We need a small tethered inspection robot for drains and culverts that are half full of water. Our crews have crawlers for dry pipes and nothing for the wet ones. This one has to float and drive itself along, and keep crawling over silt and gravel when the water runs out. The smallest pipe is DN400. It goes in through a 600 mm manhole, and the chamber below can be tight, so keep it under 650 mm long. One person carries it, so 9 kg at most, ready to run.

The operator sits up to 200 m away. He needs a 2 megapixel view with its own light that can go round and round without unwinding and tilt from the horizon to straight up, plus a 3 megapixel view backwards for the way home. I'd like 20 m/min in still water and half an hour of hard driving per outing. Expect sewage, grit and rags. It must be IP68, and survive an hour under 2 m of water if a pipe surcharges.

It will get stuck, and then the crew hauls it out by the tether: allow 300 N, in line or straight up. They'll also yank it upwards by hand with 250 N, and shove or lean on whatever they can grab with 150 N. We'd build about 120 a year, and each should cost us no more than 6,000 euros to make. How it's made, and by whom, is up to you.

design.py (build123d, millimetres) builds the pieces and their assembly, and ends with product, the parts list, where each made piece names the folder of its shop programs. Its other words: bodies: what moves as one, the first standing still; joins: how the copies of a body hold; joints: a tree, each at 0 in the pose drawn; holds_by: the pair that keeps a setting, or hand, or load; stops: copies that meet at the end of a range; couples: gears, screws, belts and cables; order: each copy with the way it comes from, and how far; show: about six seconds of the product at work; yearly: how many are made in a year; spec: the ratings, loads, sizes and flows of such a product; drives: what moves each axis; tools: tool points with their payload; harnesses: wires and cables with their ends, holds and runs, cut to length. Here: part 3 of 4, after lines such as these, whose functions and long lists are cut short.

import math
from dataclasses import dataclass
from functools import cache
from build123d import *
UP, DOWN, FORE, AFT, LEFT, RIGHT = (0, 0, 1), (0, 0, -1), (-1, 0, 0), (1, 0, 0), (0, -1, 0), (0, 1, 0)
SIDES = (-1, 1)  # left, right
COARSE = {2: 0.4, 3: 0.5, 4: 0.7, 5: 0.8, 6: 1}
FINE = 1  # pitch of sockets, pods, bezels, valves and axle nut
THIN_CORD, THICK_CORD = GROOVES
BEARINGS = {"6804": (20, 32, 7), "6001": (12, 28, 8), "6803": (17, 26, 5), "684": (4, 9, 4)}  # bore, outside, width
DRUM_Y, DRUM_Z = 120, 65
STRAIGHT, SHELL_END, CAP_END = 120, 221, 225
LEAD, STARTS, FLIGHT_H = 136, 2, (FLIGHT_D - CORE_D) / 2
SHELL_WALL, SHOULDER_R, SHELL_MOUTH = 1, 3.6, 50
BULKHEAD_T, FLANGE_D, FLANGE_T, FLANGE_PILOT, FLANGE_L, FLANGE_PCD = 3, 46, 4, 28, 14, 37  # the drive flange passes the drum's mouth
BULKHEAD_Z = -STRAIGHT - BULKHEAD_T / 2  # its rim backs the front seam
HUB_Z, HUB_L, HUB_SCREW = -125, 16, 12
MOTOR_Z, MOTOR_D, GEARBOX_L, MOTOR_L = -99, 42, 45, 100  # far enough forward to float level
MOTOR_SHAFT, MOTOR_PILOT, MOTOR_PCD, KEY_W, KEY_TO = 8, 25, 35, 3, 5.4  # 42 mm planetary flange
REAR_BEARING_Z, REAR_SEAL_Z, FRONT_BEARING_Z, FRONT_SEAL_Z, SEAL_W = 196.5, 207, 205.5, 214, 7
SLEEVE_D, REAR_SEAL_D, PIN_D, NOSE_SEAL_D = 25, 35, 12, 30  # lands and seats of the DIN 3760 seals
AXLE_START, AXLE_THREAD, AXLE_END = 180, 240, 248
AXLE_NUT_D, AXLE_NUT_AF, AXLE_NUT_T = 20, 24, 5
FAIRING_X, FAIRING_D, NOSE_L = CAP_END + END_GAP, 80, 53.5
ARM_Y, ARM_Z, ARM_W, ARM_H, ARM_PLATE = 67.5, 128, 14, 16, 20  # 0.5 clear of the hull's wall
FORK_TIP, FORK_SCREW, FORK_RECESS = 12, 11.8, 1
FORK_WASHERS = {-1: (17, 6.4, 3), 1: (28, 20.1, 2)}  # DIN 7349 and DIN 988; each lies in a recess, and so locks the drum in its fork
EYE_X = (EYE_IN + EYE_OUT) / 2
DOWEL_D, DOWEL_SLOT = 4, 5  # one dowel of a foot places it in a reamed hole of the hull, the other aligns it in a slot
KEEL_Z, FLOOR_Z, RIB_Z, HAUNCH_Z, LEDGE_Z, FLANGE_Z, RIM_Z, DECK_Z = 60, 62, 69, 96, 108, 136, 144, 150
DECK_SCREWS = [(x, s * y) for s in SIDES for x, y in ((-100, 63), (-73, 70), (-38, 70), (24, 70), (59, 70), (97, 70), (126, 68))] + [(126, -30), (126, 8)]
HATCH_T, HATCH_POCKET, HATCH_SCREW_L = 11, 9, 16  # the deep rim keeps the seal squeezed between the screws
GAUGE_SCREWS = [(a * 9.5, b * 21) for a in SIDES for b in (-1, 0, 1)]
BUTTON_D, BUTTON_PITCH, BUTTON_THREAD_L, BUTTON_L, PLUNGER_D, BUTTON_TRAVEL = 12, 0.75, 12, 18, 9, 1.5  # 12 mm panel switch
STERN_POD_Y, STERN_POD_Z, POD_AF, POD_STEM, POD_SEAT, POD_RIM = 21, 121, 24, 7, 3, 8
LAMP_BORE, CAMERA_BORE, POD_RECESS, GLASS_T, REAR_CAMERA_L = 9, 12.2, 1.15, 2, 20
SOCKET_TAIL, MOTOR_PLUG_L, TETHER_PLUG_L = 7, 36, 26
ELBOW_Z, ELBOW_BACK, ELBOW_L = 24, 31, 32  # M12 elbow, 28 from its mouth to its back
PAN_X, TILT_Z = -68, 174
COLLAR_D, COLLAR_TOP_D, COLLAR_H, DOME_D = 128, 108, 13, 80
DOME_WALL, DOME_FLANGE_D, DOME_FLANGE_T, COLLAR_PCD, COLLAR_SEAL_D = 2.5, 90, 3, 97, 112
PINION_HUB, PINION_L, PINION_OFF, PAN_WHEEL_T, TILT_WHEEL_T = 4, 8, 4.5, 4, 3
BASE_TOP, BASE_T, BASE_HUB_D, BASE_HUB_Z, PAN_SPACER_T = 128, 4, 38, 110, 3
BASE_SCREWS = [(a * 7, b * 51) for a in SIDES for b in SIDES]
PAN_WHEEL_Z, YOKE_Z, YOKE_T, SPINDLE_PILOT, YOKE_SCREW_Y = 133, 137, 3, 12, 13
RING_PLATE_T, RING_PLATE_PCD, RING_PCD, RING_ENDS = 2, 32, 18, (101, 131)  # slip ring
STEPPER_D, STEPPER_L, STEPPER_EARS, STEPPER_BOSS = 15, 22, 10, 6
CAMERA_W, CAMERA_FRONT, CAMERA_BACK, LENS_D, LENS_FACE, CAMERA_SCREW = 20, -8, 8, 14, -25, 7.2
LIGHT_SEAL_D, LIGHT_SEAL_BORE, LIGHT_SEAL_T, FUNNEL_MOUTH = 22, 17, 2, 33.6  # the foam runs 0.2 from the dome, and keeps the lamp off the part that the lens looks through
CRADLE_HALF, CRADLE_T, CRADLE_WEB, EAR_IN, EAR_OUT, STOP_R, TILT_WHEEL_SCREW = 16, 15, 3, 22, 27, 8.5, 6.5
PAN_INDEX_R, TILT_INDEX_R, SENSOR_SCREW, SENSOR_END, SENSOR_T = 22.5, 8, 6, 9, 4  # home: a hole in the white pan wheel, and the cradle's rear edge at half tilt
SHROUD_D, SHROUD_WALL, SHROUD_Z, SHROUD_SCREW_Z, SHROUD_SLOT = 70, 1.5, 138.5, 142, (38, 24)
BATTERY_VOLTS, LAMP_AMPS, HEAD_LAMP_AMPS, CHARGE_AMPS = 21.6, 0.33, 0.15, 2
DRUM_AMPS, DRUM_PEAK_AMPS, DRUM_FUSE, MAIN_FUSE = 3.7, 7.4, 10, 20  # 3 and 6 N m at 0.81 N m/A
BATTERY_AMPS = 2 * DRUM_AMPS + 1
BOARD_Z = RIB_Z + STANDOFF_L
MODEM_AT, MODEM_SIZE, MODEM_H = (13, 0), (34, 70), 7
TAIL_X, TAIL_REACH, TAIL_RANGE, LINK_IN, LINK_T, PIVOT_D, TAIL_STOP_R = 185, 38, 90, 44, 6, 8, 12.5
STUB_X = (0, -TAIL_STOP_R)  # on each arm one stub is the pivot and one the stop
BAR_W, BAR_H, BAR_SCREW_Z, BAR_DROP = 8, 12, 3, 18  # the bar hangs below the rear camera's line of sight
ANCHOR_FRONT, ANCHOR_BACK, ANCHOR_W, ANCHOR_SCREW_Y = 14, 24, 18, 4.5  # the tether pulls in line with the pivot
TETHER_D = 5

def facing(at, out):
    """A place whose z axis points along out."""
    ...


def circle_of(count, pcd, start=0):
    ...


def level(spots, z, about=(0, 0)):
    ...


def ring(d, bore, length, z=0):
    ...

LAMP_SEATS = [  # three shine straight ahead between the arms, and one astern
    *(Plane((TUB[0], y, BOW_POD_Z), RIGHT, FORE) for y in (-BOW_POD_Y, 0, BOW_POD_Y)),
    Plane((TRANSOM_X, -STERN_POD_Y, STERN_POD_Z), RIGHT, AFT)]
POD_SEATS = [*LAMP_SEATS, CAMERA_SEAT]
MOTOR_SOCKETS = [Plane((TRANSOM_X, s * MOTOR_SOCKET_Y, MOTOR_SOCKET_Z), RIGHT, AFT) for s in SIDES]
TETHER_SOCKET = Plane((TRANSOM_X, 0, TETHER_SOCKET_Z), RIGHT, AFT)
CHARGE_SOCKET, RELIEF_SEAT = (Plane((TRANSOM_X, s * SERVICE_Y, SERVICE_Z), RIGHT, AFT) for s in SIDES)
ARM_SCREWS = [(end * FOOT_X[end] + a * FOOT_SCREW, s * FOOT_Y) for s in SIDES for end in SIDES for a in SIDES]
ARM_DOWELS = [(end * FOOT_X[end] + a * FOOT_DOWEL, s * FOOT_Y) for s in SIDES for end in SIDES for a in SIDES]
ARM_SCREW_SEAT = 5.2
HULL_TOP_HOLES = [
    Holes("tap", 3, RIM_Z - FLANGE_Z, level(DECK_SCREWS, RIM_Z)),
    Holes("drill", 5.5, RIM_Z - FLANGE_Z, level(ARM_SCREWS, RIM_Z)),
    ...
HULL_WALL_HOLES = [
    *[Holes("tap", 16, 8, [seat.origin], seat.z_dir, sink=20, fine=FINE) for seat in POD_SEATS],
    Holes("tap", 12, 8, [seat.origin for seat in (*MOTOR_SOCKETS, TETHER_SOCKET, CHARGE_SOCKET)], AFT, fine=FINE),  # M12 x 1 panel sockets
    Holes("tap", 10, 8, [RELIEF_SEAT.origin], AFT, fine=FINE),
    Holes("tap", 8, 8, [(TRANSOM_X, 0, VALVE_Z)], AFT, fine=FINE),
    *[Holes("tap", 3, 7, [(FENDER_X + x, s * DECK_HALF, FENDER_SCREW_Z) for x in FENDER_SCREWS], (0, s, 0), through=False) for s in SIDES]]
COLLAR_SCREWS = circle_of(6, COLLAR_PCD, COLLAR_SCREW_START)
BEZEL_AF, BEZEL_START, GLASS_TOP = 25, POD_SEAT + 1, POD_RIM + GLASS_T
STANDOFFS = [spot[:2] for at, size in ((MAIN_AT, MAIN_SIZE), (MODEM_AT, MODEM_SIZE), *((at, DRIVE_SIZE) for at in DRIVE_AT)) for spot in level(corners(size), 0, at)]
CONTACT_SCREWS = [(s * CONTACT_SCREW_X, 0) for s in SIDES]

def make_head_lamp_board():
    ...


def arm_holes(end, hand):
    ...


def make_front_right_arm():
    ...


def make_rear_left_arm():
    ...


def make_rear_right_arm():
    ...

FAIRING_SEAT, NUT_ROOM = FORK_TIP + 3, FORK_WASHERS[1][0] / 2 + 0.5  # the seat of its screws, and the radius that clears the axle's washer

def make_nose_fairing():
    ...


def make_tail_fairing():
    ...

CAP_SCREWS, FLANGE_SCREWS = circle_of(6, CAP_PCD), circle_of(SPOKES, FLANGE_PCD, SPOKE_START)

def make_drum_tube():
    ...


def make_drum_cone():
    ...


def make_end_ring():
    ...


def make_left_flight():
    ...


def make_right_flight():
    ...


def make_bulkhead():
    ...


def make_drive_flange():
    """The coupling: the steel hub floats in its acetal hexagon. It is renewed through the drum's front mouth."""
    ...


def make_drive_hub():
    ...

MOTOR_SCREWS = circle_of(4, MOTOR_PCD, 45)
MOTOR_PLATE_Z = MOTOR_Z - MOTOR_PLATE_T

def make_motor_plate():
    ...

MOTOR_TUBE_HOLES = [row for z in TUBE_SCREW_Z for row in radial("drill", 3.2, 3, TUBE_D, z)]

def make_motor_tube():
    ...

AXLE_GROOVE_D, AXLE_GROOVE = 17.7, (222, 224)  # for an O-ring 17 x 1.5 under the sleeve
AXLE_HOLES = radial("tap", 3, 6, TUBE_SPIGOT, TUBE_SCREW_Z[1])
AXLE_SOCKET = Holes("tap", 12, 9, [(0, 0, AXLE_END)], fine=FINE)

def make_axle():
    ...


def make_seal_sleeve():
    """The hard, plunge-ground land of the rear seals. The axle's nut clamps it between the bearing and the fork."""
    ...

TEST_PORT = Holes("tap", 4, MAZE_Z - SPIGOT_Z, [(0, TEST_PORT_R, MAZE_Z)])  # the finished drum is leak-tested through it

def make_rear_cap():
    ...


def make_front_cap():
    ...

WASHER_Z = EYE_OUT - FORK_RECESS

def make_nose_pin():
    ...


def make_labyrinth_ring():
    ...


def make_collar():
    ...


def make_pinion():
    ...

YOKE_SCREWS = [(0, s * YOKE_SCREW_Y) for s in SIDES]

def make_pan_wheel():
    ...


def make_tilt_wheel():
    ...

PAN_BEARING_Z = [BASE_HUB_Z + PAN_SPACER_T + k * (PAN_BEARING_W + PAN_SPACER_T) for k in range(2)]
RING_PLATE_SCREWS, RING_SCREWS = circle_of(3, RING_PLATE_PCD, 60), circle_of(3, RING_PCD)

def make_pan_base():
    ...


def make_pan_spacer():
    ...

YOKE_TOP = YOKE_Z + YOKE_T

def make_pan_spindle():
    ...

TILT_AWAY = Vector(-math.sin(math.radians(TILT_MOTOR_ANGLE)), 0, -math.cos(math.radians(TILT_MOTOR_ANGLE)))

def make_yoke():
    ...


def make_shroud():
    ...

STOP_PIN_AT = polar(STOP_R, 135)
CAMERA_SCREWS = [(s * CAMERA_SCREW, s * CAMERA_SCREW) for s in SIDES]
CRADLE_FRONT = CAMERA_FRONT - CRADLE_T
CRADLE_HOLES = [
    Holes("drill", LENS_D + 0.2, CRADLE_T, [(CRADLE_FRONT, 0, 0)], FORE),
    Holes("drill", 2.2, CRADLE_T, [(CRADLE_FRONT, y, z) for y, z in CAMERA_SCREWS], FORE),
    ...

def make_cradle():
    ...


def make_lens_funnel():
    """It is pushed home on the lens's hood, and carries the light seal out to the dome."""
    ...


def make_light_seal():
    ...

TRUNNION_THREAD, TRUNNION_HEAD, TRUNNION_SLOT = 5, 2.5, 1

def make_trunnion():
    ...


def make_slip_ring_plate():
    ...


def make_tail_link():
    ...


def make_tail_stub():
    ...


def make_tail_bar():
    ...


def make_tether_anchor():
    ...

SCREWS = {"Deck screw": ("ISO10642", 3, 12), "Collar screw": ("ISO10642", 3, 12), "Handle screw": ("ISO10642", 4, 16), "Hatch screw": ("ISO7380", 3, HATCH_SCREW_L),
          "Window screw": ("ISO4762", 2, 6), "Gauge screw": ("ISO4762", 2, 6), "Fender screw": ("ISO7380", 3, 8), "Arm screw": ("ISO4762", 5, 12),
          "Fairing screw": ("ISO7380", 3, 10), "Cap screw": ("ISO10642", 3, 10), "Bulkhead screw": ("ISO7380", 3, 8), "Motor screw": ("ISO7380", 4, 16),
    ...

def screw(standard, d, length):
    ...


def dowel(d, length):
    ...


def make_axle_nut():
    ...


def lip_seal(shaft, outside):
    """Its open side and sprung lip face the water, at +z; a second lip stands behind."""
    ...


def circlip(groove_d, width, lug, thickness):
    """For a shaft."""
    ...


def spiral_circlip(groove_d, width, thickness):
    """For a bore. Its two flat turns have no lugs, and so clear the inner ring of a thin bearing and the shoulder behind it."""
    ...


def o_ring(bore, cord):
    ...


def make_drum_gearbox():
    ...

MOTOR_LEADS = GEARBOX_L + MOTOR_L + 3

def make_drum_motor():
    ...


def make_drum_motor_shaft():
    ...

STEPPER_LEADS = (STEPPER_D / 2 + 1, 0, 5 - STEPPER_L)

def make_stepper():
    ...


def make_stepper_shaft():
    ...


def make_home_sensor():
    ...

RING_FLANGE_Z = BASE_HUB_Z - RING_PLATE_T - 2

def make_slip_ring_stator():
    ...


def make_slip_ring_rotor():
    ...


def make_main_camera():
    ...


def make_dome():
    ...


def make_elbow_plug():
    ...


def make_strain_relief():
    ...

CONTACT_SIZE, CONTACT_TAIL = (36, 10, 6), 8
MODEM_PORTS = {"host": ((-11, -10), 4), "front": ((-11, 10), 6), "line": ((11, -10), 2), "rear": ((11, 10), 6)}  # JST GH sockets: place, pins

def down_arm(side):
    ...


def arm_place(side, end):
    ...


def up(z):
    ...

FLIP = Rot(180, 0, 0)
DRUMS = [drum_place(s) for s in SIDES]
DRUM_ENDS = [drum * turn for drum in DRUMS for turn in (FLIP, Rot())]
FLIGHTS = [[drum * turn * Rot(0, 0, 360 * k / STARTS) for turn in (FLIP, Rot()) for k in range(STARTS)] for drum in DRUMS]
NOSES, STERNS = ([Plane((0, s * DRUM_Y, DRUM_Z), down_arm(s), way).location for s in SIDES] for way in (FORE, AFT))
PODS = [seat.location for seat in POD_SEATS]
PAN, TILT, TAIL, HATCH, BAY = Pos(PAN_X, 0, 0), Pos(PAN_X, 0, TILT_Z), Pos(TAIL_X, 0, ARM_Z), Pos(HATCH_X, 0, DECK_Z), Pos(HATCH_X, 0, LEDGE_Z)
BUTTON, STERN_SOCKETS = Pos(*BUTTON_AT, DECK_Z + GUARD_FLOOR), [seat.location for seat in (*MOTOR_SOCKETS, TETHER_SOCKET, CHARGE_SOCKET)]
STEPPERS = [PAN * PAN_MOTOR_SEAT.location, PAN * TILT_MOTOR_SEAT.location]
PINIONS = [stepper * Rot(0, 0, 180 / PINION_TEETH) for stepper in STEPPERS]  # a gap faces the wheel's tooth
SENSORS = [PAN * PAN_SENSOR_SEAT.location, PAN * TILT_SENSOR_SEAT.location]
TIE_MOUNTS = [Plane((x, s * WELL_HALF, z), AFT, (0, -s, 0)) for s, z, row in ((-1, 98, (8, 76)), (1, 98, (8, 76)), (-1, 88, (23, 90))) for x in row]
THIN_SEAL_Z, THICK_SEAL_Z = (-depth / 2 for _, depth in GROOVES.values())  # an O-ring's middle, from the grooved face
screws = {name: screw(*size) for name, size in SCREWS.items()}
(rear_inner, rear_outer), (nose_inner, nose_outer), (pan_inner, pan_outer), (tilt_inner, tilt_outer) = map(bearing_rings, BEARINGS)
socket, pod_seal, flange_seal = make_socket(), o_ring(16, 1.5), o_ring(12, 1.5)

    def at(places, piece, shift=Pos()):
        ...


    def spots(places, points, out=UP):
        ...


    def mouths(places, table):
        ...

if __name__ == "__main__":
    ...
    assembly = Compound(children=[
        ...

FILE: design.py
        arm_place(-1, 1) * make_rear_left_arm(),  # Rear left arm-1
        arm_place(1, -1) * make_front_right_arm(),  # Front right arm-1
        arm_place(1, 1) * make_rear_right_arm(),  # Rear right arm-1
        *at(spots([Pos()], level(ARM_SCREWS, RIM_Z - ARM_SCREW_SEAT)), screws["Arm screw"]),  # Arm screw
        *at(spots([Pos()], level(ARM_DOWELS, FLANGE_Z - 6.5)), dowel(DOWEL_D, 12)),  # Arm dowel
        *at(NOSES, make_nose_fairing(), up(FAIRING_X)),  # Nose fairing
        *at(STERNS, make_tail_fairing(), up(FAIRING_X)),  # Tail fairing
        *at(spots(NOSES + STERNS, [(FAIRING_SEAT, s * FORK_SCREW, EYE_X) for s in SIDES], AFT), screws["Fairing screw"]),  # Fairing screw

        *at(DRUMS, make_drum_tube()),  # Drum tube
        *at(DRUM_ENDS, make_drum_cone()),  # Drum cone
        *at(DRUM_ENDS, make_end_ring()),  # End ring
        *at(FLIGHTS[0], make_left_flight()),  # Left flight
        *at(FLIGHTS[1], make_right_flight()),  # Right flight
        *at(DRUMS, make_bulkhead(), up(BULKHEAD_Z)),  # Bulkhead
        *at(DRUMS, make_drive_flange(), up(BULKHEAD_Z)),  # Drive flange
        *at(spots(DRUMS, level(FLANGE_SCREWS, BULKHEAD_Z - FLANGE_T), DOWN), screws["Bulkhead screw"]),  # Bulkhead screw
        *at(DRUMS, make_front_cap(), FLIP),  # Front cap
        *at(mouths(DRUM_ENDS[::2], [TEST_PORT]), screw("ISO4026", TEST_PORT.d, 4)),  # Test plug
        *at(DRUMS, make_rear_cap()),  # Rear cap
        *at(DRUM_ENDS, o_ring(SHELL_MOUTH, THIN_CORD), up(SHELL_END + THIN_SEAL_Z)),  # Cap seal
        *at(spots(DRUM_ENDS, level(CAP_SCREWS, CAP_END)), screws["Cap screw"]),  # Cap screw
        *at(NOSES, make_nose_pin()),  # Nose pin
        *at(NOSES, nose_inner, up(FRONT_BEARING_Z)),  # Nose bearing inner ring
        *at(NOSES, nose_outer, up(FRONT_BEARING_Z)),  # Nose bearing outer ring
        *at(NOSES, lip_seal(PIN_D, NOSE_SEAL_D), up(FRONT_SEAL_Z)),  # Nose lip seal
        *at(NOSES, ring(*FORK_WASHERS[-1], WASHER_Z)),  # Nose washer
        *at(NOSES, screws["Nose screw"], up(WASHER_Z + FORK_WASHERS[-1][2])),  # Nose screw
        *at(NOSES + STERNS, make_labyrinth_ring()),  # Labyrinth ring
        *at(STERNS, make_axle()),  # Axle
        *at(STERNS, rear_inner, up(REAR_BEARING_Z)),  # Rear bearing inner ring
        *at(STERNS, rear_outer, up(REAR_BEARING_Z)),  # Rear bearing outer ring
        *at(STERNS, spiral_circlip(33.7, 2.4, 1.14), up(REAR_BEARING_Z - 1.14)),  # Cap circlip
        *at(STERNS, o_ring(AXLE_GROOVE_D - 0.35, 1.5), up(sum(AXLE_GROOVE) / 2)),  # Sleeve seal
        *at(STERNS, make_seal_sleeve()),  # Seal sleeve
        *at([stern * up(REAR_SEAL_Z + k * SEAL_W) for stern in STERNS for k in (0, 1)], lip_seal(SLEEVE_D, REAR_SEAL_D)),  # Rear lip seal
        *at(STERNS, ring(*FORK_WASHERS[1], WASHER_Z)),  # Axle washer
        *at(STERNS, make_axle_nut(), up(WASHER_Z + FORK_WASHERS[1][2])),  # Axle nut
        *at(STERNS, socket, up(AXLE_END)),  # Axle socket
        *at(STERNS, make_elbow_plug(), up(AXLE_END)),  # Elbow plug
        *at(STERNS, make_motor_tube()),  # Motor tube
        *at(mouths(STERNS, MOTOR_TUBE_HOLES), screws["Tube screw"]),  # Tube screw
        *at(STERNS, make_motor_plate()),  # Motor plate
        *at(spots(STERNS, level(MOTOR_SCREWS, MOTOR_PLATE_Z), DOWN), screws["Motor screw"]),  # Motor screw
        *at(STERNS, make_drum_gearbox(), up(MOTOR_Z)),  # Drum gearbox
        *at(STERNS, make_drum_motor(), up(MOTOR_Z)),  # Drum motor
        *at(DRUMS, make_drum_motor_shaft(), up(MOTOR_Z)),  # Drum motor shaft
        *at(DRUMS, make_drive_hub(), up(HUB_Z)),  # Drive hub
        *at(spots(DRUMS, [(-MOTOR_SHAFT / 2 - 4, 0, HUB_Z + HUB_SCREW)], FORE), screws["Hub set screw"]),  # Hub set screw

        PAN * up(DECK_Z) * make_collar(),  # Collar-1
        PAN * up(DECK_Z + THIN_SEAL_Z) * o_ring(COLLAR_SEAL_D - THIN_CORD, THIN_CORD),  # Collar seal-1
        *at(spots([PAN], level(COLLAR_SCREWS, RIM_Z), DOWN), screws["Collar screw"]),  # Collar screw
        PAN * make_dome(),  # Dome-1
        PAN * up(DECK_Z + DOME_FLANGE_T - THIN_SEAL_Z) * o_ring(DOME_D, THIN_CORD),  # Dome seal-1
        PAN * make_pan_base(),  # Pan base-1
        *at(spots([PAN], level(BASE_SCREWS, BASE_TOP)), screws["Base screw"]),  # Base screw
        *at([PAN * up(z) for z in PAN_BEARING_Z], pan_inner),  # Pan bearing inner ring
        *at([PAN * up(z) for z in PAN_BEARING_Z], pan_outer),  # Pan bearing outer ring
        *at([PAN * up(z) for z in PAN_BEARING_Z], make_pan_spacer()),  # Pan spacer
        PAN * make_pan_spindle(),  # Pan spindle-1
        PAN * up(PAN_BEARING_Z[0] - 1.05) * circlip(16.2, 1.8, 3.8, 1),  # Pan circlip-1
        PAN * up(BASE_HUB_Z - RING_PLATE_T) * make_slip_ring_plate(),  # Slip ring plate-1
        *at(spots([PAN], level(RING_PLATE_SCREWS, BASE_HUB_Z - RING_PLATE_T), DOWN), screws["Ring plate screw"]),  # Ring plate screw
        PAN * make_slip_ring_stator(),  # Slip ring stator-1
        PAN * make_slip_ring_rotor(),  # Slip ring rotor-1
        *at(spots([PAN], level(RING_SCREWS, RING_FLANGE_Z), DOWN), screws["Slip ring screw"]),  # Slip ring screw
        PAN * up(PAN_WHEEL_Z) * make_pan_wheel(),  # Pan wheel-1
        PAN * make_yoke(),  # Yoke-1
        *at(spots([PAN], level(YOKE_SCREWS, YOKE_TOP)), screws["Yoke screw"]),  # Yoke screw
        *at(STEPPERS, make_stepper()),  # Stepper
        *at(spots(STEPPERS, [(0, s * STEPPER_EARS, BASE_T) for s in SIDES]), screws["Stepper screw"]),  # Stepper screw
        *at(PINIONS, make_stepper_shaft()),  # Stepper shaft
        *at(PINIONS, make_pinion(), up(PINION_OFF)),  # Pinion
        *at(spots(PINIONS, [(4, 0, PINION_OFF + PINION_HUB / 2)], AFT), screws["Pinion set screw"]),  # Pinion set screw
        *at(SENSORS, make_home_sensor()),  # Home sensor
        *at([sensor * facing((SENSOR_SCREW, 0, -wall), DOWN) for sensor, wall in zip(SENSORS, (BASE_T, EAR_OUT - EAR_IN))], screws["Sensor screw"]),  # Sensor screw
        *at([TILT * facing((0, s * EAR_OUT, 0), (0, -s, 0)) for s in SIDES], tilt_inner),  # Tilt bearing inner ring
        *at([TILT * facing((0, s * EAR_OUT, 0), (0, -s, 0)) for s in SIDES], tilt_outer),  # Tilt bearing outer ring
        *at([TILT * facing((0, s * CRADLE_HALF, 0), (0, s, 0)) for s in SIDES], make_trunnion()),  # Trunnion
        TILT * make_cradle(),  # Cradle-1
        TILT * facing((STOP_PIN_AT[0], -EAR_OUT + 1, STOP_PIN_AT[1]), RIGHT) * dowel(2, 14),  # Tilt stop pin-1
        TILT * make_main_camera(),  # Main camera-1
        TILT * facing((0, 0, 0), FORE) * make_lens_funnel(),  # Lens funnel-1
        TILT * facing((-FUNNEL_MOUTH, 0, 0), FORE) * make_light_seal(),  # Light seal-1
        *at(spots([TILT], [(CAMERA_FRONT - CRADLE_WEB, y, z) for y, z in CAMERA_SCREWS], FORE), screws["Camera screw"]),  # Camera screw
        TILT * Plane((CRADLE_FRONT, 0, 0), LEFT, FORE).location * make_head_lamp_board(),  # Head lamp board-1
        TILT * Pos(0, CRADLE_HALF, 0) * Rot(-90, 0, 0) * make_tilt_wheel(),  # Tilt wheel-1
        *at(spots([TILT], [(0, CRADLE_HALF + TILT_WHEEL_T, s * TILT_WHEEL_SCREW) for s in SIDES], RIGHT), screws["Wheel screw"]),  # Wheel screw
        PAN * make_shroud(),  # Shroud-1
        *at([PAN * facing((0, s * SHROUD_D / 2, SHROUD_SCREW_Z), (0, s, 0)) for s in SIDES], screws["Shroud screw"]),  # Shroud screw

        *at([TAIL * facing((x, s * (ARM_Y - ARM_W / 2), 0), (0, -s, 0)) for x in STUB_X for s in SIDES], make_tail_stub()),  # Tail stub

        *at([TAIL * facing((x, s * (ARM_Y + ARM_W / 2), 0), (0, s, 0)) for x in STUB_X for s in SIDES], screws["Stub screw"]),  # Stub screw
        *at([TAIL * Pos(0, y, 0) * Rot(90, 0, 0) for y in (-LINK_IN, LINK_IN + LINK_T)], make_tail_link()),  # Tail link
        TAIL * Pos(TAIL_REACH, 0, -BAR_DROP) * make_tail_bar(),  # Tail bar-1
        *at([TAIL * facing((TAIL_REACH, s * (LINK_IN + LINK_T), a * BAR_SCREW_Z - BAR_DROP), (0, s, 0)) for s in SIDES for a in SIDES], screws["Bar screw"]),  # Bar screw
        TAIL * make_tether_anchor(),  # Tether anchor-1
        *at(spots([TAIL], [(TAIL_REACH + BAR_W / 2, s * ANCHOR_SCREW_Y, -BAR_DROP) for s in SIDES], AFT), screws["Anchor screw"]),  # Anchor screw
        TAIL * Plane((ANCHOR_BACK, 0, 0), RIGHT, AFT).location * make_strain_relief(),  # Strain relief-1
    ])


# ---------------------------------------------------------------- the product
ALUMINIUM, SHEET, STAINLESS, HARD_STAINLESS, ACETAL = "aluminium 6061-T6", "aluminium 5052-H32", "stainless steel 316", "stainless steel 420", "acetal (POM)"
GOLD, HARD_BLACK, BLACK, STEEL = "#dfa94f anodised aluminium", "#1b1b1d anodised aluminium", "#1b1b1d plastic", "stainless steel"
MADE = {
    (ALUMINIUM, GOLD): ["Hull", "Deck", "Collar", "Front left arm", "Front right arm", "Rear left arm", "Rear right arm", "Tail link", "Lamp pod", "Camera pod"],
    (ALUMINIUM, "#a8763c anodised aluminium"): ["Handle"],
    (ALUMINIUM, "#5d6770 anodised aluminium"): ["Hatch", "Tether anchor"],
    (ALUMINIUM, "#33383e anodised aluminium"): ["Gauge frame"],
    (ALUMINIUM, "#202124 anodised aluminium"): ["Bezel", "Cradle", "Pan base", "Motor tube"],  # dyed black, so still bright to the infrared of the tilt sensor
    (ALUMINIUM, HARD_BLACK): ["Drum tube", "End ring"],
    (ALUMINIUM, "#b9bcc0 anodised aluminium"): ["Front cap", "Rear cap", "Tail bar", "Axle"],
    (ALUMINIUM, "aluminium"): ["Motor plate", "Pan spindle", "Pan spacer"],
    (SHEET, GOLD): ["Fender"],
    (SHEET, HARD_BLACK): ["Drum cone", "Bulkhead", "Left flight", "Right flight"],
    (SHEET, "aluminium"): ["Board tray", "Battery tray", "Slip ring plate"],
    (STAINLESS, STEEL): ["Drive hub", "Tail stub", "Trunnion"],
    (HARD_STAINLESS, STEEL): ["Nose pin", "Seal sleeve"],
    ("brass C360", "brass"): ["Pinion"],
    (ACETAL, BLACK): ["Labyrinth ring", "Drive flange"],
    (ACETAL, "white plastic"): ["Pan wheel", "Tilt wheel"],
    (ACETAL, "#3c3f46 plastic"): ["Button guard"],
    ("PC", "#3a4148 plastic"): ["Gauge window"],
    ("PA12", BLACK): ["Nose fairing", "Tail fairing", "Yoke", "Shroud", "Lens funnel"],
    ("foam", "grey foam"): ["Battery pad"],
    ("foam", "black foam"): ["Light seal"],
    ("FR4", "green"): ["Main board", "Drive board", "Gauge board", "Lamp board"],
    ("FR4", "black"): ["Head lamp board"]}


def thread(d, start, end, male=False, pitch=0):
    return {"male": male, "d": d, "pitch": pitch or COARSE[d], "from": list(start), "to": list(end)}


def axial(d, start, end, male=False, pitch=FINE):
    return thread(d, (0, 0, start), (0, 0, end), male, pitch)


def unit(name, material, finish, grams, *threads):
    return {"bought": name, "material": material, "finish": finish, "grams": grams, **({"threads": list(threads)} if threads else {})}


def rubber(name, grams):
    return unit(name, "rubber NBR", "black rubber", grams)


GEARMOTOR = "brushless planetary gear motor 42 mm, 24 V 100 W, 19:1, 215 rpm at 3 N m, Hall sensors, thermal switch 100 C, with leads"  # on the battery's 21.6 V: 190 rpm and 20 W of heat at 3 N m, 220 rpm afloat
STEPPER = "geared stepper motor 15 mm, 5 V 0.2 A, bipolar, 1:50, 0.025 N m"
SWITCH = "panel push button 12 mm, mechanically latching, gold contacts for dry circuits, 36 V 0.1 A, hexagon head, IP68, with leads"
SLIP_RING = "capsule slip ring 12.5 mm, 18 ways, 1 A, for 100 Mbit Ethernet"
SOCKET_THREADS, PLUG_THREAD = (axial(12, 0, -SOCKET_TAIL, True), axial(12, 2.8, 9, True)), axial(12, 3, 9)
MOTOR_SOCKET = unit("panel socket M12 hybrid, 3 x 8 A and 5 signals, IP68", "brass", "nickel", 10, *SOCKET_THREADS)
PIECES = {
    **{name: {"folder": name.lower().replace(" ", "_"), "material": material, "finish": finish} for (material, finish), names in MADE.items() for name in names},
    **{name: {"bought": f"{standard} {'M' * (standard != 'TAPPING')}{d}x{length}", "material": STAINLESS, "finish": STEEL} for name, (standard, d, length) in SCREWS.items()},
    **{f"{place} bearing {part} ring": {"bought": f"BEARING {size}", **({"material": HARD_STAINLESS} if place in ("Rear", "Nose") else {})}  # the drums' are stainless and sealed
       for place, size in zip(("Rear", "Nose", "Pan", "Tilt"), BEARINGS) for part in ("inner", "outer")},
    **{name: {"bought": f"ISO2338 {size}", "material": STAINLESS, "finish": STEEL} for name, size in (("Arm dowel", "4x12"), ("Tilt stop pin", "2x14"))},
    **{name: {"bought": f"ORING {size}", "material": "rubber NBR"} for name, size in (("Pod seal", "16x1.5"), ("Glass seal", "16x1.5"), ("Button seal", "17x2"), ("Dome seal", "80x2"), ("Collar seal", "110x2"), ("Cap seal", "50x2"), ("Sleeve seal", "17x1.5"), ("Flange seal", "12x1.5"))},
    "Standoff": {"bought": "STANDOFF M3x6"},
    "Deck seal": rubber("O-ring 209.22 x 2.62, NBR 70", 4.4), "Hatch seal": rubber("O-ring 122 x 2, NBR 50", 1.5), "Window seal": rubber("O-ring 23 x 2, NBR 70", 0.3),
    "Rear lip seal": rubber("rotary shaft seal 25 x 35 x 7, type AS, nbr, stainless garter", 7), "Nose lip seal": rubber("rotary shaft seal 12 x 30 x 7, type AS, nbr, stainless garter", 8),
    **{name: {**unit(sold_as, "spring steel", "blackened steel", grams), "flexible": True} for name, sold_as, grams in (
        ("Cap circlip", "two-turn spiral circlip for a 32 bore, 2.4 x 1.14, groove 33.7 x 1.3 as DIN 472", 2.1), ("Pan circlip", "shaft circlip DIN 471 17 x 1, groove 16.2 x 1.1", 0.8))},
    "Axle nut": unit(f"thin hexagon nut M{AXLE_NUT_D} x {FINE}, {AXLE_NUT_AF} across flats, {AXLE_NUT_T} thick, A4", STAINLESS, STEEL, 8, axial(AXLE_NUT_D, 0, AXLE_NUT_T)),
    "Axle washer": unit("support washer DIN 988 20 x 28 x 2, A4", STAINLESS, STEEL, 4.7),
    "Nose washer": unit("thick washer DIN 7349 M6, 6.4 x 17 x 3, A4", STAINLESS, STEEL, 4.6),
    "Test plug": unit("hexagon socket pressure plug M4 x 4, A4, precoated with thread sealant", STAINLESS, STEEL, 0.3, thread(4, (0, 0, 0), (0, 0, -4), True)),
    "Thumb screw": unit(f"knurled thumb screw DIN 464 M3 x {HATCH_SCREW_L}, head 12 x 7.5", STAINLESS, STEEL, 4, thread(3, (0, 0, 0), (0, 0, -HATCH_SCREW_L), True)),
    "Gauge washer": unit("nylon spacer washer M2, 5 x 1", "PA6", "white plastic", 0.02),
    "Drum gearbox": unit(GEARMOTOR, "steel", "steel", 255, *[thread(4, (x, y, 0), (x, y, 9)) for x, y in MOTOR_SCREWS]),
    "Drum motor": unit(GEARMOTOR, "steel", "black paint", 460), "Drum motor shaft": unit(GEARMOTOR, "steel", "steel", 15),
    "Stepper": unit(STEPPER, "steel", "zinc steel", 15, *[thread(2, (0, s * STEPPER_EARS, 0), (0, s * STEPPER_EARS, -2)) for s in SIDES]),
    "Stepper shaft": unit(STEPPER, "steel", "steel", 1),
    "Home sensor": unit("reflective optical home sensor, 3.3 V, open collector, with leads", "PC", BLACK, 0.5, thread(2, (SENSOR_SCREW, 0, 0), (SENSOR_SCREW, 0, SENSOR_T))),
    "Slip ring stator": unit(SLIP_RING, "PC", BLACK, 9), "Slip ring rotor": unit(SLIP_RING, "PC", BLACK, 1),
    "Main camera": unit("network camera module, 2 megapixels, M12 lens with hood, 5 V 1.5 W", "aluminium", "black paint", 16, *[thread(2, (CAMERA_FRONT, y, z), (CAMERA_FRONT + 5, y, z)) for y, z in CAMERA_SCREWS]),
    "Rear camera": unit("bullet network camera, 3 megapixels, 5 V 1 W, with leads", "aluminium", "black paint", 9),
    "Dome": unit("camera dome 80 mm, hard-coated clear optical polycarbonate", "PC", "clear", 41),
    "Pod glass": unit("toughened glass window 20.7 x 2", "glass", "clear", 1.7),
    "Power button": unit(SWITCH, STAINLESS, "#777b82 paint", 8, axial(BUTTON_D, 0, -BUTTON_THREAD_L, True, BUTTON_PITCH)), "Button plunger": unit(SWITCH, STAINLESS, STEEL, 1),
    "Fill valve": unit("gas fill valve M8 x 1 with seal and cap", STAINLESS, STEEL, 9, axial(8, 0, -7, True)),
    "Relief valve": unit("pressure relief valve M10 x 1, opens at 0.8 bar, with its seal", STAINLESS, STEEL, 12, axial(10, 0, -7, True)),
    "Hull socket": MOTOR_SOCKET, "Axle socket": MOTOR_SOCKET,  # every socket is screwed home until its flange seats
    "Charge socket": unit("panel socket M12, 2 pins, B-coded, 4 A, IP68", "brass", "nickel", 9, *SOCKET_THREADS),
    "Socket cap": unit("sealing cap M12, IP68, with its seal", "PA6", BLACK, 2, PLUG_THREAD),
    "Tether socket": unit("panel socket M12, 2 pins, 4 A, IP68", "brass", "nickel", 9, *SOCKET_THREADS),
    "Motor plug": unit("moulded cable plug M12 hybrid, straight, IP68", "TPU", "#2c3f78 plastic", 12, PLUG_THREAD),
    "Elbow plug": unit("cable plug M12 hybrid, angled, outlet turns through 360 degrees, IP68", "TPU", BLACK, 12, PLUG_THREAD),
    "Tether plug": unit("cable plug M12, 2 pins, short, potted on the cable, IP68", "TPU", BLACK, 9, PLUG_THREAD),
    "Strain relief": unit("tether gland M12 x 1.5, stainless, potted onto the aramid braid, 1 kN, with moulded bend protection", STAINLESS, "#2f55b4 plastic", 18, axial(12, 0, -9, True, 1.5)),
    "Battery": unit("lithium-ion battery pack 6S1P of 21700 cells, 21.6 V 5 Ah, 25 A, in a keyed case, with protection board and thermistor", "ABS", "#24272b plastic", 500),
    "Contact block": unit("battery blade connector, 2 poles, 20 A, with leads", "PA6", BLACK, 6, *[thread(3, (*spot, 0), (*spot, CONTACT_SIZE[2])) for spot in CONTACT_SCREWS]),
    "Modem": unit("power-line modem module with two-port Ethernet switch and UART, 5 V 2.5 W", "FR4", "#1d4f8f paint", 22),
    "Tie mount": unit("self-adhesive cable tie mount 12.5 x 12.5", "PA6", "white plastic", 0.3)}


def tapped(*table):
    return [thread(row.d, Vector(spot), Vector(spot) - Vector(row.out).normalized() * row.depth, pitch=row.pitch) for row in table if row.kind == "tap" for spot in row.spots]


POD_THREADS = [axial(16, -POD_STEM, -2, True), axial(22, POD_SEAT + 2, POD_RIM, True)]
for name, planned in {"Hull": tapped(*HULL_TOP_HOLES, *HULL_WALL_HOLES), "Lamp pod": POD_THREADS, "Camera pod": POD_THREADS, "Bezel": [axial(22, BEZEL_START, POD_RIM)],
                      **{f"{where} {hand} arm": tapped(*arm_holes(end, end * side)) for where, end in (("Front", -1), ("Rear", 1)) for hand, side in (("left", -1), ("right", 1))},
                      "Axle": [axial(AXLE_NUT_D, AXLE_THREAD, AXLE_END, True), *tapped(*AXLE_HOLES, AXLE_SOCKET)],
                      "Cradle": tapped(*CRADLE_HOLES), "Trunnion": [axial(3, -TRUNNION_THREAD, -1, True, COARSE[3])]}.items():
    PIECES[name]["threads"] = planned


def copies(name, count, group=1):
    """The names of the group-th set of count copies."""
    return [f"{name}-{(group - 1) * count + k + 1}" for k in range(count)]


def bearing(place, k):
    return [f"{place} bearing {part} ring-{k}" for part in ("inner", "outer")]


def put(names, way=None, travel=30):
    return {"put": [names] if isinstance(names, str) else names, **({"from": list(way), "travel": travel} if way is not None else {})}


def aside(name, steps, way, travel):
    """Builds a group, and then fits it."""
    return [{"group": name, "steps": steps}, put(f"@{name}", way, travel)]


def along(place, way):
    return (place * Pos(*way)).position - place.position


HANDS = {1: "Left", 2: "Right"}


def flights(k, end):
    """Those on the front (1) or the rear (2) half of a drum."""
    return copies(f"{HANDS[k]} flight", STARTS, end)


def drum_body(k):
    return [*(f"{name}-{k}" for name in ("Drum tube", "Bulkhead", "Drive flange", "Front cap", "Test plug", "Rear cap", "Nose bearing outer ring", "Rear bearing outer ring", "Nose lip seal", "Cap circlip",
                                         "Drum motor shaft", "Drive hub", "Hub set screw")), *flights(k, 1), *flights(k, 2),
            *(copy for name, count in (("Drum cone", 2), ("End ring", 2), ("Bulkhead screw", 4), ("Cap seal", 2), ("Cap screw", 12), ("Rear lip seal", 2)) for copy in copies(name, count, k))]


def drum_joins(k):
    """TIG welds, made on a mandrel through both end rings and the bulkhead: the shell's seams run all round and are dressed flush, the flights are stitched."""
    tube, cones, hand = f"Drum tube-{k}", copies("Drum cone", 2, k), HANDS[k].lower()
    welded = [(f"Bulkhead-{k}", tube), *((cone, tube) for cone in cones), *zip(copies("End ring", 2, k), cones),
              *((strip, shell) for end, cone in enumerate(cones, 1) for strip in flights(k, end) for shell in (tube, cone)), *zip(flights(k, 2), flights(k, 1))]
    pressed = {f"Front cap-{k}": [f"Nose bearing outer ring-{k}", f"Nose lip seal-{k}"], f"Rear cap-{k}": [f"Rear bearing outer ring-{k}", *copies("Rear lip seal", 2, k)],  # the seals' rims are 0.2 over size
               f"Nose pin-{k}": [f"Labyrinth ring-{k}"], f"Seal sleeve-{k}": [f"Labyrinth ring-{k + 2}"],
               f"Front {hand} arm-1": copies("Arm dowel", 2, 2 * k - 1), f"Rear {hand} arm-1": copies("Arm dowel", 2, 2 * k)}
    return [*([*pair, "weld"] for pair in welded), *([part, seat, "press"] for seat, parts in pressed.items() for part in parts),
            [f"Drum motor-{k}", f"Motor tube-{k}", "glue"]]  # heat-conducting silicone, 2 W/m K, fills the gap


def drum_unit(k):
    hand, stern = HANDS[k], STERNS[k - 1]
    tube_screws = [put(name, along(stern, Vector(row.out).normalized()), 12) for name, row in zip(copies("Tube screw", 8, k), MOTOR_TUBE_HOLES)]
    shell = [put(f"Drum tube-{k}"), put(f"Bulkhead-{k}", FORE),
             *(step for end, way in ((1, FORE), (2, AFT)) for step in (put(f"Drum cone-{2 * k - 2 + end}", way), put(f"End ring-{2 * k - 2 + end}", way), put(flights(k, end), way, CAP_END)))]
    cap = [put(f"Rear cap-{k}"), put(bearing("Rear", k), FORE), put(f"Cap circlip-{k}", FORE), *(put(seal, AFT) for seal in copies("Rear lip seal", 2, k))]  # with grease between the seals
    drive = [put(f"Axle-{k}"), put(f"Flange seal-{len(STERN_SOCKETS) + k}", AFT), put(f"Axle socket-{k}", AFT),
             *aside(f"{hand} motor", [
                 put(f"Motor plate-{k}"), put([f"Drum gearbox-{k}", f"Drum motor-{k}", f"Drum motor shaft-{k}"], AFT, 40), put(copies("Motor screw", 4, k), FORE),
                 put(f"Drive hub-{k}", FORE), put(f"Hub set screw-{k}", along(DRUMS[k - 1], FORE)), put(f"Motor tube-{k}", AFT, 170), *tube_screws[:4]], FORE, 30),
             *tube_screws[4:], *aside(f"{hand} rear cap", cap, AFT, 70), put(f"Sleeve seal-{k}", AFT, 50), put(f"Seal sleeve-{k}", AFT, 60)]
    nose = [put(f"Front cap-{k}"), put(bearing("Nose", k), FORE), put(f"Nose lip seal-{k}", FORE)]
    return [*shell, put(f"Drive flange-{k}", FORE, 120), put(copies("Bulkhead screw", 4, k), FORE, 120), put(f"Cap seal-{2 * k}", AFT),
            *aside(f"{hand} drive", drive, AFT, 360), put(copies("Cap screw", 6, 2 * k), AFT), put(f"Cap seal-{2 * k - 1}", FORE),
            *aside(f"{hand} front cap", nose, FORE, 30), put(copies("Cap screw", 6, 2 * k - 1), FORE), put(f"Test plug-{k}", FORE),
            *aside(f"{hand} nose pin", [put(f"Nose pin-{k}"), put(f"Labyrinth ring-{k}", FORE)], FORE, 30), put(f"Labyrinth ring-{k + 2}", AFT, 40)]


def side_steps(k):
    """The arms stay on the hull; the drum is lifted into their forks, and comes out again with one nut (20 N m) and one screw (6 N m)."""
    hand, steps = HANDS[k].lower(), []
    for end, where in enumerate(("Front", "Rear"), 2 * k - 1):
        steps += aside(f"{where} {hand} arm", [put(f"{where} {hand} arm-1"), put(copies("Arm dowel", 2, end), UP)], DOWN, 30)
    return [*steps, put(copies("Arm screw", 4, k), UP), *aside(f"{HANDS[k]} drum unit", drum_unit(k), down_arm(SIDES[k - 1]), 90),
            put(f"Axle washer-{k}", AFT), put(f"Axle nut-{k}", AFT), put(f"Nose washer-{k}", FORE), put(f"Nose screw-{k}", FORE)]


def pod_steps(k):
    """The rear camera goes into its pod once that is screwed home, and is turned upright by its tail before the silicone sets."""
    out = POD_SEATS[k - 1].z_dir
    window, seal = [put(f"{name}-{k}", out) for name in ("Glass seal", "Pod glass", "Bezel")], put(f"Pod seal-{k}", -out)
    if k <= len(LAMP_SEATS):
        return aside(f"pod {k}", [put(f"Lamp pod-{k}"), put(f"Lamp board-{k}", out), *window, seal], out, 30)
    return [*aside(f"pod {k}", [put("Camera pod-1"), seal], out, 30), put("Rear camera-1", out, 40), *window]


def stepper_steps(k, way):
    return [put([f"Stepper-{k}", f"Stepper shaft-{k}"], -Vector(way), 30), put(copies("Stepper screw", 2, k), way), put(f"Pinion-{k}", way), put(f"Pinion set screw-{k}", along(PINIONS[k - 1], AFT), 6)]


CRADLE_STEPS = [put("Cradle-1"), put("Main camera-1", AFT, 40), put(copies("Camera screw", 2), FORE), put("Head lamp board-1", FORE), put("Tilt wheel-1", RIGHT), put(copies("Wheel screw", 2), RIGHT)]
HEAD_STEPS = [  # The spindle is pressed into the upper bearing on a sleeve that backs its inner ring; then the lower bearing is pressed onto the spindle.
    put("Pan base-1"), put(bearing("Pan", 2), DOWN), put("Pan spindle-1", UP), put("Pan spacer-2", DOWN), put(bearing("Pan", 1), DOWN), put("Pan circlip-1", DOWN), put("Pan spacer-1", DOWN),
    put("Slip ring plate-1", DOWN), put(copies("Ring plate screw", 3), DOWN), put(["Slip ring stator-1", "Slip ring rotor-1"], DOWN), put(copies("Slip ring screw", 3), DOWN),
    put("Home sensor-1", UP), put("Sensor screw-1", DOWN), *stepper_steps(1, UP), put("Pan wheel-1", UP), put("Yoke-1", UP), put(copies("Yoke screw", 2), UP, 60),
    *stepper_steps(2, RIGHT), put("Home sensor-2", AFT), put("Sensor screw-2", LEFT), put(bearing("Tilt", 1), LEFT), put(bearing("Tilt", 2), RIGHT),
    *aside("cradle", CRADLE_STEPS, -TILT_AWAY, 60), put("Trunnion-1", LEFT), put("Trunnion-2", RIGHT), put("Tilt stop pin-1", LEFT),
    put("Shroud-1", UP, 70), put("Shroud screw-1", LEFT), put("Shroud screw-2", RIGHT), put("Lens funnel-1", FORE), put("Light seal-1", FORE)]
DECK_STEPS = [
    put("Deck-1"), put("Collar seal-1", UP), put("Dome-1", UP), put("Dome seal-1", UP, 70), put("Collar-1", UP, 70), put(copies("Collar screw", 6), DOWN),
    put("Handle-1", UP), put(copies("Handle screw", 2), DOWN), put("Window seal-1", UP), put("Gauge window-1", UP), put("Gauge frame-1", UP), put(copies("Window screw", len(GAUGE_SCREWS)), UP),
    put(copies("Gauge washer", 2), DOWN), put("Gauge board-1", DOWN), put(copies("Gauge screw", 2), DOWN), put("Button seal-1", UP), put("Button guard-1", UP),
    put(f"Flange seal-{len(STERN_SOCKETS + STERNS) + 1}", UP), put(["Power button-1", "Button plunger-1"], UP)]
TAIL_STEPS = [
    put("Tail bar-1"), put("Tether anchor-1", FORE), put(copies("Anchor screw", 2), AFT), put("Strain relief-1", AFT),  # it comes potted on the tether, and the anchor is turned onto it
    *(step for k, way in ((1, LEFT), (2, RIGHT)) for step in (put(f"Tail link-{k}", way), put(copies("Bar screw", 2, k), way), put(f"Tail stub-{k}", way)))]
ORDER = [  # Every machine screw but those of hatch and gauge frame, and every nut, stub, trunnion, socket, pod and bezel, is set with medium threadlocker.
    put("Hull-1"), *aside("board tray", [put("Board tray-1"), put(copies("Standoff", len(STANDOFFS)), DOWN)], UP, 90), put(copies("Tray screw", 4), UP, 90),
    put(["Main board-1", "Modem-1", *copies("Drive board", 2)], UP, 90), put(copies("Board screw", len(STANDOFFS)), UP, 90), put(copies("Tie mount", len(TIE_MOUNTS)), UP, 60),
    *(step for k in range(1, len(PODS) + 1) for step in pod_steps(k)),
    put(copies("Flange seal", len(STERN_SOCKETS)), AFT), put([*copies("Hull socket", 2), "Tether socket-1", "Charge socket-1", "Fill valve-1", "Relief valve-1"], AFT),
    *side_steps(1), *side_steps(2),
    *aside("head", HEAD_STEPS, UP, 60), put(copies("Base screw", 4), UP, 50),
    *aside("battery tray", [put("Battery tray-1"), put("Contact block-1", UP), put(copies("Contact screw", 2), DOWN)], UP, 60), put(copies("Tray screw", 4, 2), UP, 50),
    put("Deck seal-1", UP), *aside("deck", DECK_STEPS, UP, 80), put(copies("Deck screw", len(DECK_SCREWS)), UP),
    *(step for k, way in ((1, LEFT), (2, RIGHT)) for step in (put(f"Fender-{k}", way), put(copies("Fender screw", 4, k), way, 15))),
    put([*copies("Motor plug", 2), "Tether plug-1", "Socket cap-1"], AFT, 15), put(copies("Elbow plug", 2), AFT),
    put(copies("Nose fairing", 2), FORE), put(copies("Tail fairing", 2), AFT, 60), *(put(copies("Fairing screw", 2, k), down_arm(s)) for k, s in enumerate(2 * SIDES, 1)),
    *aside("tail", TAIL_STEPS, UP, 40), put(copies("Tail stub", 2, 2), UP), *(put([f"Stub screw-{k}", f"Stub screw-{k + 2}"], way, 28) for k, way in ((1, LEFT), (2, RIGHT))),
    put("Battery-1", UP, 50), put("Hatch seal-1", UP), *aside("hatch", [put("Hatch-1"), put("Battery pad-1", DOWN)], UP, 30), put(copies("Thumb screw", 2) + copies("Hatch screw", 2), UP)]


# Rails: VM 21.6 V, 8.4 A and 15.8 A at peak, from the battery through the main board's 20 A fuse F1 and switch Q1, which the deck's latching button holds on.
#   From VM, behind F2: +5V, 1.8 A (U1; modem, cameras, steppers), +3V3, 0.1 A (U2; controller, sensors, gauge), hull lamps 0.33 A in series (U6), head lamp 0.15 A (U9).
#   From VM, behind F3 and F4, 10 A each: the drive boards. The charger gives 25.2 V and 2 A through the stern's socket, F5 and D4, so the hull stays shut.
# Drum motors and their Hall sensors: a drive board each, by the motor cable in the hull, the cordset and the motor cable in the drum.
#   Each board limits its motor to 7.4 A, which is 6 N m, and reports its current (AMPS) and its faults (FAULT) to the controller.
#   After 3 s over the rated 3.7 A the controller turns SPEED down until the current is back there; after 3 s of stall it drops EN.
#   Both supply cores of the sensors have a fuse. The motor's thermal switch lies in that supply: when it opens, the rotor code is invalid and the bridge turns off.
# Pan stepper: U4 by "Pan". Tilt stepper: U5 by the slip ring. Their home sensors: the controller, by the same cables.
# Cameras: the modem's switch, by the slip ring and by "Rear camera". The tether carries the modem's line.
def port(board, ref):
    return {"board": board, "ref": ref}


def end_on(copy, by, place, point, out, row=RIGHT, **more):
    """An end that is given in a piece's own frame."""
    return {"on": copy, "by": by, "at": list((place * Pos(*point)).position), "out": list(along(place, out)), "row": list(along(place, row)), **more}


def leads(copy, place, z, out, count, across):
    """Leads that leave a round part side by side on a circle."""
    pins = {str(k): list((place * Pos(x, y, z)).position) for k, (x, y) in enumerate(circle_of(count, across), 1)}
    return end_on(copy, "lead", place, (0, 0, z), out, pins=pins)


def modem_port(name):
    at, pins = MODEM_PORTS[name]
    return end_on("Modem-1", f"JST GH {pins}", Pos(*MODEM_AT, BOARD_Z), (*at, MODEM_H), UP)


def wires(start, end, size, cores, first=1):
    """One wire for each (net, colour, amps), from pin first of start on to pin 1 of end on."""
    return [[net, f"{start}.{first + k}", f"{end}.{1 + k}", f"{size} {colour}".strip(), amps] for k, (net, colour, amps) in enumerate(cores)]


MAIN, THIN, FINEST = "Main board-1", "AWG26 silicone", "AWG30 PTFE"
MOTOR_CORES = [*((net, f"AWG20 silicone {colour}", DRUM_AMPS) for net, colour in (("W", "blue"), ("V", "green"), ("U", "yellow"))),
               *((net, f"{THIN} {colour}", 0.02) for net, colour in (("HALL_PLUS", "red"), ("HALL1", "white"), ("HALL2", "grey"), ("HALL3", "brown"), ("HALL_GND", "black")))]
CAMERA_CORES = [("+5V", "red", 0.3), ("GND", "black", 0.3), ("TD+", "orange", 0.02), ("TD-", "white", 0.02), ("RD+", "green", 0.02), ("RD-", "grey", 0.02)]
TILT_CORES = [("TILT_HOME", "violet", 0.01), ("+3V3", "pink", 0.02), ("TILT_B1", "yellow", 0.2), ("TILT_B2", "blue", 0.2), ("TILT_A2", "brown", 0.2), ("TILT_A1", "white", 0.2)]
PAN_CORES = [("PAN_HOME", "violet", 0.01), ("+3V3", "red", 0.02), ("GND", "black", 0.02), ("PAN_A1", "white", 0.2), ("PAN_A2", "brown", 0.2), ("PAN_B2", "blue", 0.2), ("PAN_B1", "yellow", 0.2)]
HEAD_LAMP_CORES = [("HEAD_ANODE", "red", HEAD_LAMP_AMPS), ("HEAD_CATHODE", "black", HEAD_LAMP_AMPS)]
RING_WAYS = len(CAMERA_CORES + TILT_CORES + HEAD_LAMP_CORES)
LINE_CORES = [("LINE_A", "white", 0.05), ("LINE_B", "blue", 0.05)]
BUTTON_CORES = [("BUTTON", "red", 0.0001), ("GND", "black", 0.02)]


def tie(k):
    return {"tie": f"Tie mount-{k}", "at": list(TIE_MOUNTS[k - 1].offset(5.5).origin), "along": AFT}


def drum_harnesses(k):
    s, hand, drive, seat, stern = SIDES[k - 1], HANDS[k], f"Drive board-{k}", MOTOR_SOCKETS[k - 1].location, STERNS[k - 1]
    signals = [(f"{net}_{hand[0]}>{net}", f"{THIN} {colour}", 0.01)
               for net, colour in (("EN", "white"), ("DIR", "grey"), ("FAULT", "orange"), ("SPEED", "yellow"), ("TACH", "green"), ("AMPS", "violet"))]
    pair = {"by": "Micro-Fit 2x4", "at": [150, s * DRUM_Y, DRUM_Z], "row": RIGHT}  # lies in the motor tube
    return [
        {"name": f"{hand} drive link", "after": "Tie mount-1", "ends": {"main": {**port(MAIN, f"J{1 + k}"), "keyed": "by its side"}, "drive": {**port(drive, "J1"), "keyed": "it reaches no other socket"}},
         "runs": [["main", 68, [13, s * 24, 102], "drive"]],
         "wires": wires("main", "drive", "", [(f"VM_{hand[0]}>VM", "AWG18 silicone red", DRUM_AMPS), *signals[:3], ("GND", "AWG18 silicone black", DRUM_AMPS), *signals[3:]])},
        {"name": f"{hand} motor cable in the hull", "after": f"Hull socket-{k}",
         "ends": {"drive": {**port(drive, "J2"), "fitted_in_place": True}, "wall": leads(f"Hull socket-{k}", seat, -SOCKET_TAIL, DOWN, 8, 6)},
         "runs": [["drive", 52, [99, s * 28, 108], [101, s * 41, 115], "wall"]], "wires": wires("drive", "wall", "", MOTOR_CORES)},
        {"name": f"{hand} motor cordset", "after": f"Elbow plug-{k}",
         "ends": {"hull": end_on(f"Hull socket-{k}", "M12 8", seat, (0, 0, MOTOR_PLUG_L), UP, drawn=f"Motor plug-{k}", amps=8, mm2=0.75),
                  "drum": end_on(f"Axle socket-{k}", "M12 8", stern, (-ELBOW_L, 0, AXLE_END + ELBOW_Z), FORE, drawn=f"Elbow plug-{k}", amps=8, mm2=0.75)},
         "holds": {"arm": {"tie": f"Rear {hand.lower()} arm-1", "at": [214, s * 56.5, 115.5], "along": [1, s * 0.03, 0.1]}},
         "runs": [["hull", 58.3, [185, s * 52, 107], "arm", 105, [250, s * 58, 118], [270, s * 78, 111], "drum"]],
         "cables": [{"kind": "8x0.14 PUR cable black", "d": 6, "from": "hull", "to": "drum",  # a hybrid cable of 3 x 0.75 and 5 x 0.14
                     "cores": [[net, str(pin), str(pin), size.split()[-1] + " 0.75 mm2" * (amps > 1), amps] for pin, (net, size, amps) in enumerate(MOTOR_CORES, 1)]}]},
        {"name": f"{hand} motor cable in the drum", "after": f"Axle socket-{k}",
         "ends": {"axle": leads(f"Axle socket-{k}", stern, AXLE_END - SOCKET_TAIL, DOWN, 8, 6),
                  "plug": {**pair, "out": AFT, "mates": f"{hand} motor leads.plug", "fitted_in_place": True}},
         "runs": [["axle", 100, "plug"]], "wires": wires("axle", "plug", "", MOTOR_CORES)},
        {"name": f"{hand} motor leads", "after": f"Drum motor-{k}",
         "ends": {"motor": leads(f"Drum motor-{k}", stern, MOTOR_Z + MOTOR_LEADS, UP, 8, 6), "plug": {**pair, "out": FORE, "mates": f"{hand} motor cable in the drum.plug"}},
         "runs": [["motor", 125, "plug"]], "wires": wires("motor", "plug", "", MOTOR_CORES)}]


def lamp_harness(k, *way):
    return {"name": f"Lamp {k}", "after": f"Lamp board-{k}",
            "ends": {"main": {**port(MAIN, f"J{7 + k}"), "after": f"@pod {k}"}, "lamp": {**port(f"Lamp board-{k}", "J1"), "out": list(-LAMP_SEATS[k - 1].z_dir)}},
            "runs": [["main", *way, "lamp"]],
            "wires": wires("main", "lamp", "AWG28 silicone", [(f"LAMP{k}>ANODE", "red", LAMP_AMPS), (f"LAMP{k + 1}>CATHODE", "black", LAMP_AMPS)])}


HARNESSES = [
    {"name": "Battery", "after": "@battery tray", "ends": {"pack": end_on("Contact block-1", "lead", BAY, (-8, 0, 3 - CONTACT_TAIL), FORE, pitch=3.4), "main": port(MAIN, "J1")},
     "runs": [["pack", 66, "main"]], "wires": wires("pack", "main", "AWG16 silicone", [("GND", "black", BATTERY_AMPS), ("VBAT", "red", BATTERY_AMPS)])},
    {"name": "Charger", "after": "Charge socket-1", "ends": {"wall": leads("Charge socket-1", CHARGE_SOCKET.location, -SOCKET_TAIL, DOWN, 2, 3), "main": port(MAIN, "J12")},
     "holds": {"fore": tie(5), "aft": tie(6)}, "runs": [["wall", 38, [108, -38, 93], "aft", 70, "fore", 72, "main"]],
     "wires": wires("wall", "main", "AWG22 silicone", [("CHARGER", "red", CHARGE_AMPS), ("GND", "black", CHARGE_AMPS)])},
    *drum_harnesses(1), *drum_harnesses(2),
    lamp_harness(1, 60), lamp_harness(2, 65), lamp_harness(3, 60),
    {**lamp_harness(4, 45, "fore", 70, "aft", 80, [92, -36, 104], [94, -24, 118]), "holds": {"fore": tie(1), "aft": tie(2)}},
    {"name": "Modem", "after": "Tie mount-1", "ends": {"main": port(MAIN, "J4"), "modem": modem_port("host")}, "runs": [["main", 45, [-14, -11, 95], "modem"]],
     "wires": wires("main", "modem", THIN, [("+5V", "red", 1), ("GND", "black", 1), ("TX", "yellow", 0.01), ("RX", "green", 0.01)])},
    {"name": "Line", "after": "Tether socket-1", "ends": {"wall": leads("Tether socket-1", TETHER_SOCKET.location, -SOCKET_TAIL, DOWN, 2, 3), "modem": modem_port("line")},
     "runs": [{"via": ["wall", 110, [110, 0, 83], [70, 0, 90], [36, -6, 95], "modem"], "cover": "twisted"}], "wires": wires("wall", "modem", THIN, LINE_CORES)},
    {"name": "Rear camera", "after": "Rear camera-1", "ends": {"camera": leads("Rear camera-1", PODS[-1], -REAR_CAMERA_L, DOWN, 6, 2), "modem": modem_port("rear")},
     "runs": [{"via": ["camera", 105, [93, 17, 112], [80, 10, 98], [40, 8, 97], "modem"], "cover": "twisted"}], "wires": wires("camera", "modem", FINEST, CAMERA_CORES)},
    {"name": "Pan", "after": "@head",
     "ends": {"main": port(MAIN, "J6"), "motor": end_on("Stepper-1", "lead", STEPPERS[0], STEPPER_LEADS, AFT, pitch=1.2),
              "home": end_on("Home sensor-1", "lead", SENSORS[0], (SENSOR_END, 0, SENSOR_T / 2), AFT, pitch=1.2)},
     "holds": {"fork": {"at": [-44, -27, 99], "along": UP}}, "runs": [["main", 15, "fork"], ["fork", 50, [-30, -16, 110], [-21, -6, 108], "motor"], ["fork", 40, "home"]],
     "wires": wires("main", "home", FINEST, PAN_CORES[:3]) + wires("main", "motor", FINEST, PAN_CORES[3:], 4)},
    {"name": "Slip ring stator", "after": "@head",
     "ends": {"ring": leads("Slip ring stator-1", PAN, RING_ENDS[0], DOWN, RING_WAYS, 3.8), "main": port(MAIN, "J5"), "modem": modem_port("front")},
     "runs": [["ring", 34, [-66, 8, 93], "main"], {"via": ["ring", 85, [-55, 4, 92], [-14, 11, 95], "modem"], "cover": "twisted"}],
     "wires": wires("ring", "modem", FINEST, CAMERA_CORES) + wires("ring", "main", FINEST, TILT_CORES + HEAD_LAMP_CORES, 7)},
    {"name": "Slip ring rotor", "after": "Tilt stop pin-1",
     "ends": {"ring": leads("Slip ring rotor-1", PAN, RING_ENDS[1], UP, RING_WAYS, 3.8), "camera": end_on("Main camera-1", "JST SH 6", TILT, (CAMERA_BACK, 0, 0), AFT, fitted_in_place=True),
              "motor": end_on("Stepper-2", "solder", STEPPERS[1], STEPPER_LEADS, AFT, pitch=1.2),  # spliced to the shortened leads of motor and sensor
              "home": end_on("Home sensor-2", "solder", SENSORS[1], (SENSOR_END, 0, SENSOR_T / 2), AFT, pitch=1.2), "lamp": {**port("Head lamp board-1", "J1"), "fitted_in_place": True}},
     "holds": {"fork": {"at": [PAN_X, 0, YOKE_TOP + 2], "along": UP}},
     "runs": [["ring", 12, "fork"], {"via": ["fork", 75, [PAN_X + 18, 0, TILT_Z - 14], "camera"], "cover": "twisted"},
              {"via": ["fork", 85, [PAN_X + 20, -8, TILT_Z - 8], [PAN_X + 14, -5, TILT_Z + 12], "lamp"], "cover": "twisted"},
              ["fork", 50, [PAN_X - 5, -14, 145], [PAN_X - 18, -19, 142], "motor"], ["fork", 30, "home"]],
     "wires": [*wires("ring", "camera", FINEST, CAMERA_CORES), *wires("ring", "home", FINEST, TILT_CORES[:2], 7), ["GND", "ring.2", "home.3", f"{FINEST} black", 0.02],
               *wires("ring", "motor", FINEST, TILT_CORES[2:], 9), *wires("ring", "lamp", FINEST, HEAD_LAMP_CORES, 13)]},
    {"name": "Deck", "after": "Tie mount-1", "ends": {"main": {**port(MAIN, "J7"), "keyed": "a label"}, "gauge": {**port("Gauge board-1", "J1"), "keyed": "a label"}},
     "holds": {"fore": tie(3), "aft": tie(4)},
     "runs": [["main", 45, "fore", 70, "aft", 88, [90, 38, 104], [92, 30, 122], "gauge"]],
     "wires": wires("main", "gauge", "AWG28 silicone", [*((f"BAR{k}", colour, 0.01) for k, colour in enumerate(("white", "yellow", "green", "blue"), 1)), *BUTTON_CORES])},
    {"name": "Button", "after": "Power button-1",
     "ends": {"button": leads("Power button-1", BUTTON, -BUTTON_L, DOWN, 2, 2), "gauge": port("Gauge board-1", "J2")},
     "holds": {"tape": {"by": "tape", "on": "Deck-1", "at": [110, -8, RIM_Z - 1], "along": RIGHT}},
     "runs": [["button", 55, "tape", 55, "gauge"]], "wires": wires("button", "gauge", "AWG28 silicone", BUTTON_CORES)},
    {"name": "Tether",
     "ends": {"hull": end_on("Tether socket-1", "M12 2", TETHER_SOCKET.location, (0, 0, TETHER_PLUG_L), UP, drawn="Tether plug-1", fitted_in_place=True),
              "reel": {"by": "open", "at": [345, -215, 110], "out": [-0.6, 0.8, 0]}},
     "holds": {"gland": {"by": "Strain relief-1", "at": [TAIL_X + ANCHOR_BACK + 10, 0, ARM_Z], "along": AFT}},
     "runs": [["hull", 126, [172, -5, 88], [174, -8, 114], [192, 0, ARM_Z], "gland", 320, [290, 0, 126], [312, -40, 120], [305, -120, 114], "reel"]],
     "cables": [{"kind": "2x0.35 aramid robot cable yellow", "d": TETHER_D, "from": "hull", "to": "reel",
                 "cores": [[net, str(pin), str(pin), colour, amps] for pin, (net, colour, amps) in enumerate(LINE_CORES, 1)]}]}]

# With battery and wires the robot weighs 8.0 kg, and it displaces 11.4 litres. It floats at z = 98, 1 degree down by the stern:
# the drums' tops stand 22 above the water, the lamps and the rear camera 20.
HAND = 150  # newtons
product = {
    "name": "Amphibious twin-screw pipe inspection robot",
    "yearly": 120,
    "pieces": PIECES,
    "bodies": {
        "hull": ["Hull-1"], "left drum": drum_body(1), "right drum": drum_body(2),
        "yoke": ["Yoke-1", "Pan spindle-1", "Pan circlip-1", "Pan wheel-1", "Slip ring rotor-1", "Stepper-2", "Home sensor-2", "Sensor screw-2", "Shroud-1", *copies("Stepper screw", 2, 2),
                 *(copy for name in ("Pan bearing inner ring", "Tilt bearing outer ring", "Yoke screw", "Shroud screw") for copy in copies(name, 2))],
        "camera": ["Cradle-1", "Main camera-1", "Lens funnel-1", "Light seal-1", "Head lamp board-1", "Tilt wheel-1", "Tilt stop pin-1", *(copy for name in ("Tilt bearing inner ring", "Trunnion", "Camera screw", "Wheel screw") for copy in copies(name, 2))],
        "pan pinion": ["Pinion-1", "Stepper shaft-1", "Pinion set screw-1"], "tilt pinion": ["Pinion-2", "Stepper shaft-2", "Pinion set screw-2"],
        "button": ["Button plunger-1"],
        "tail": ["Tail bar-1", "Tether anchor-1", "Strain relief-1", *copies("Tail link", 2), *copies("Bar screw", 4), *copies("Anchor screw", 2)]},
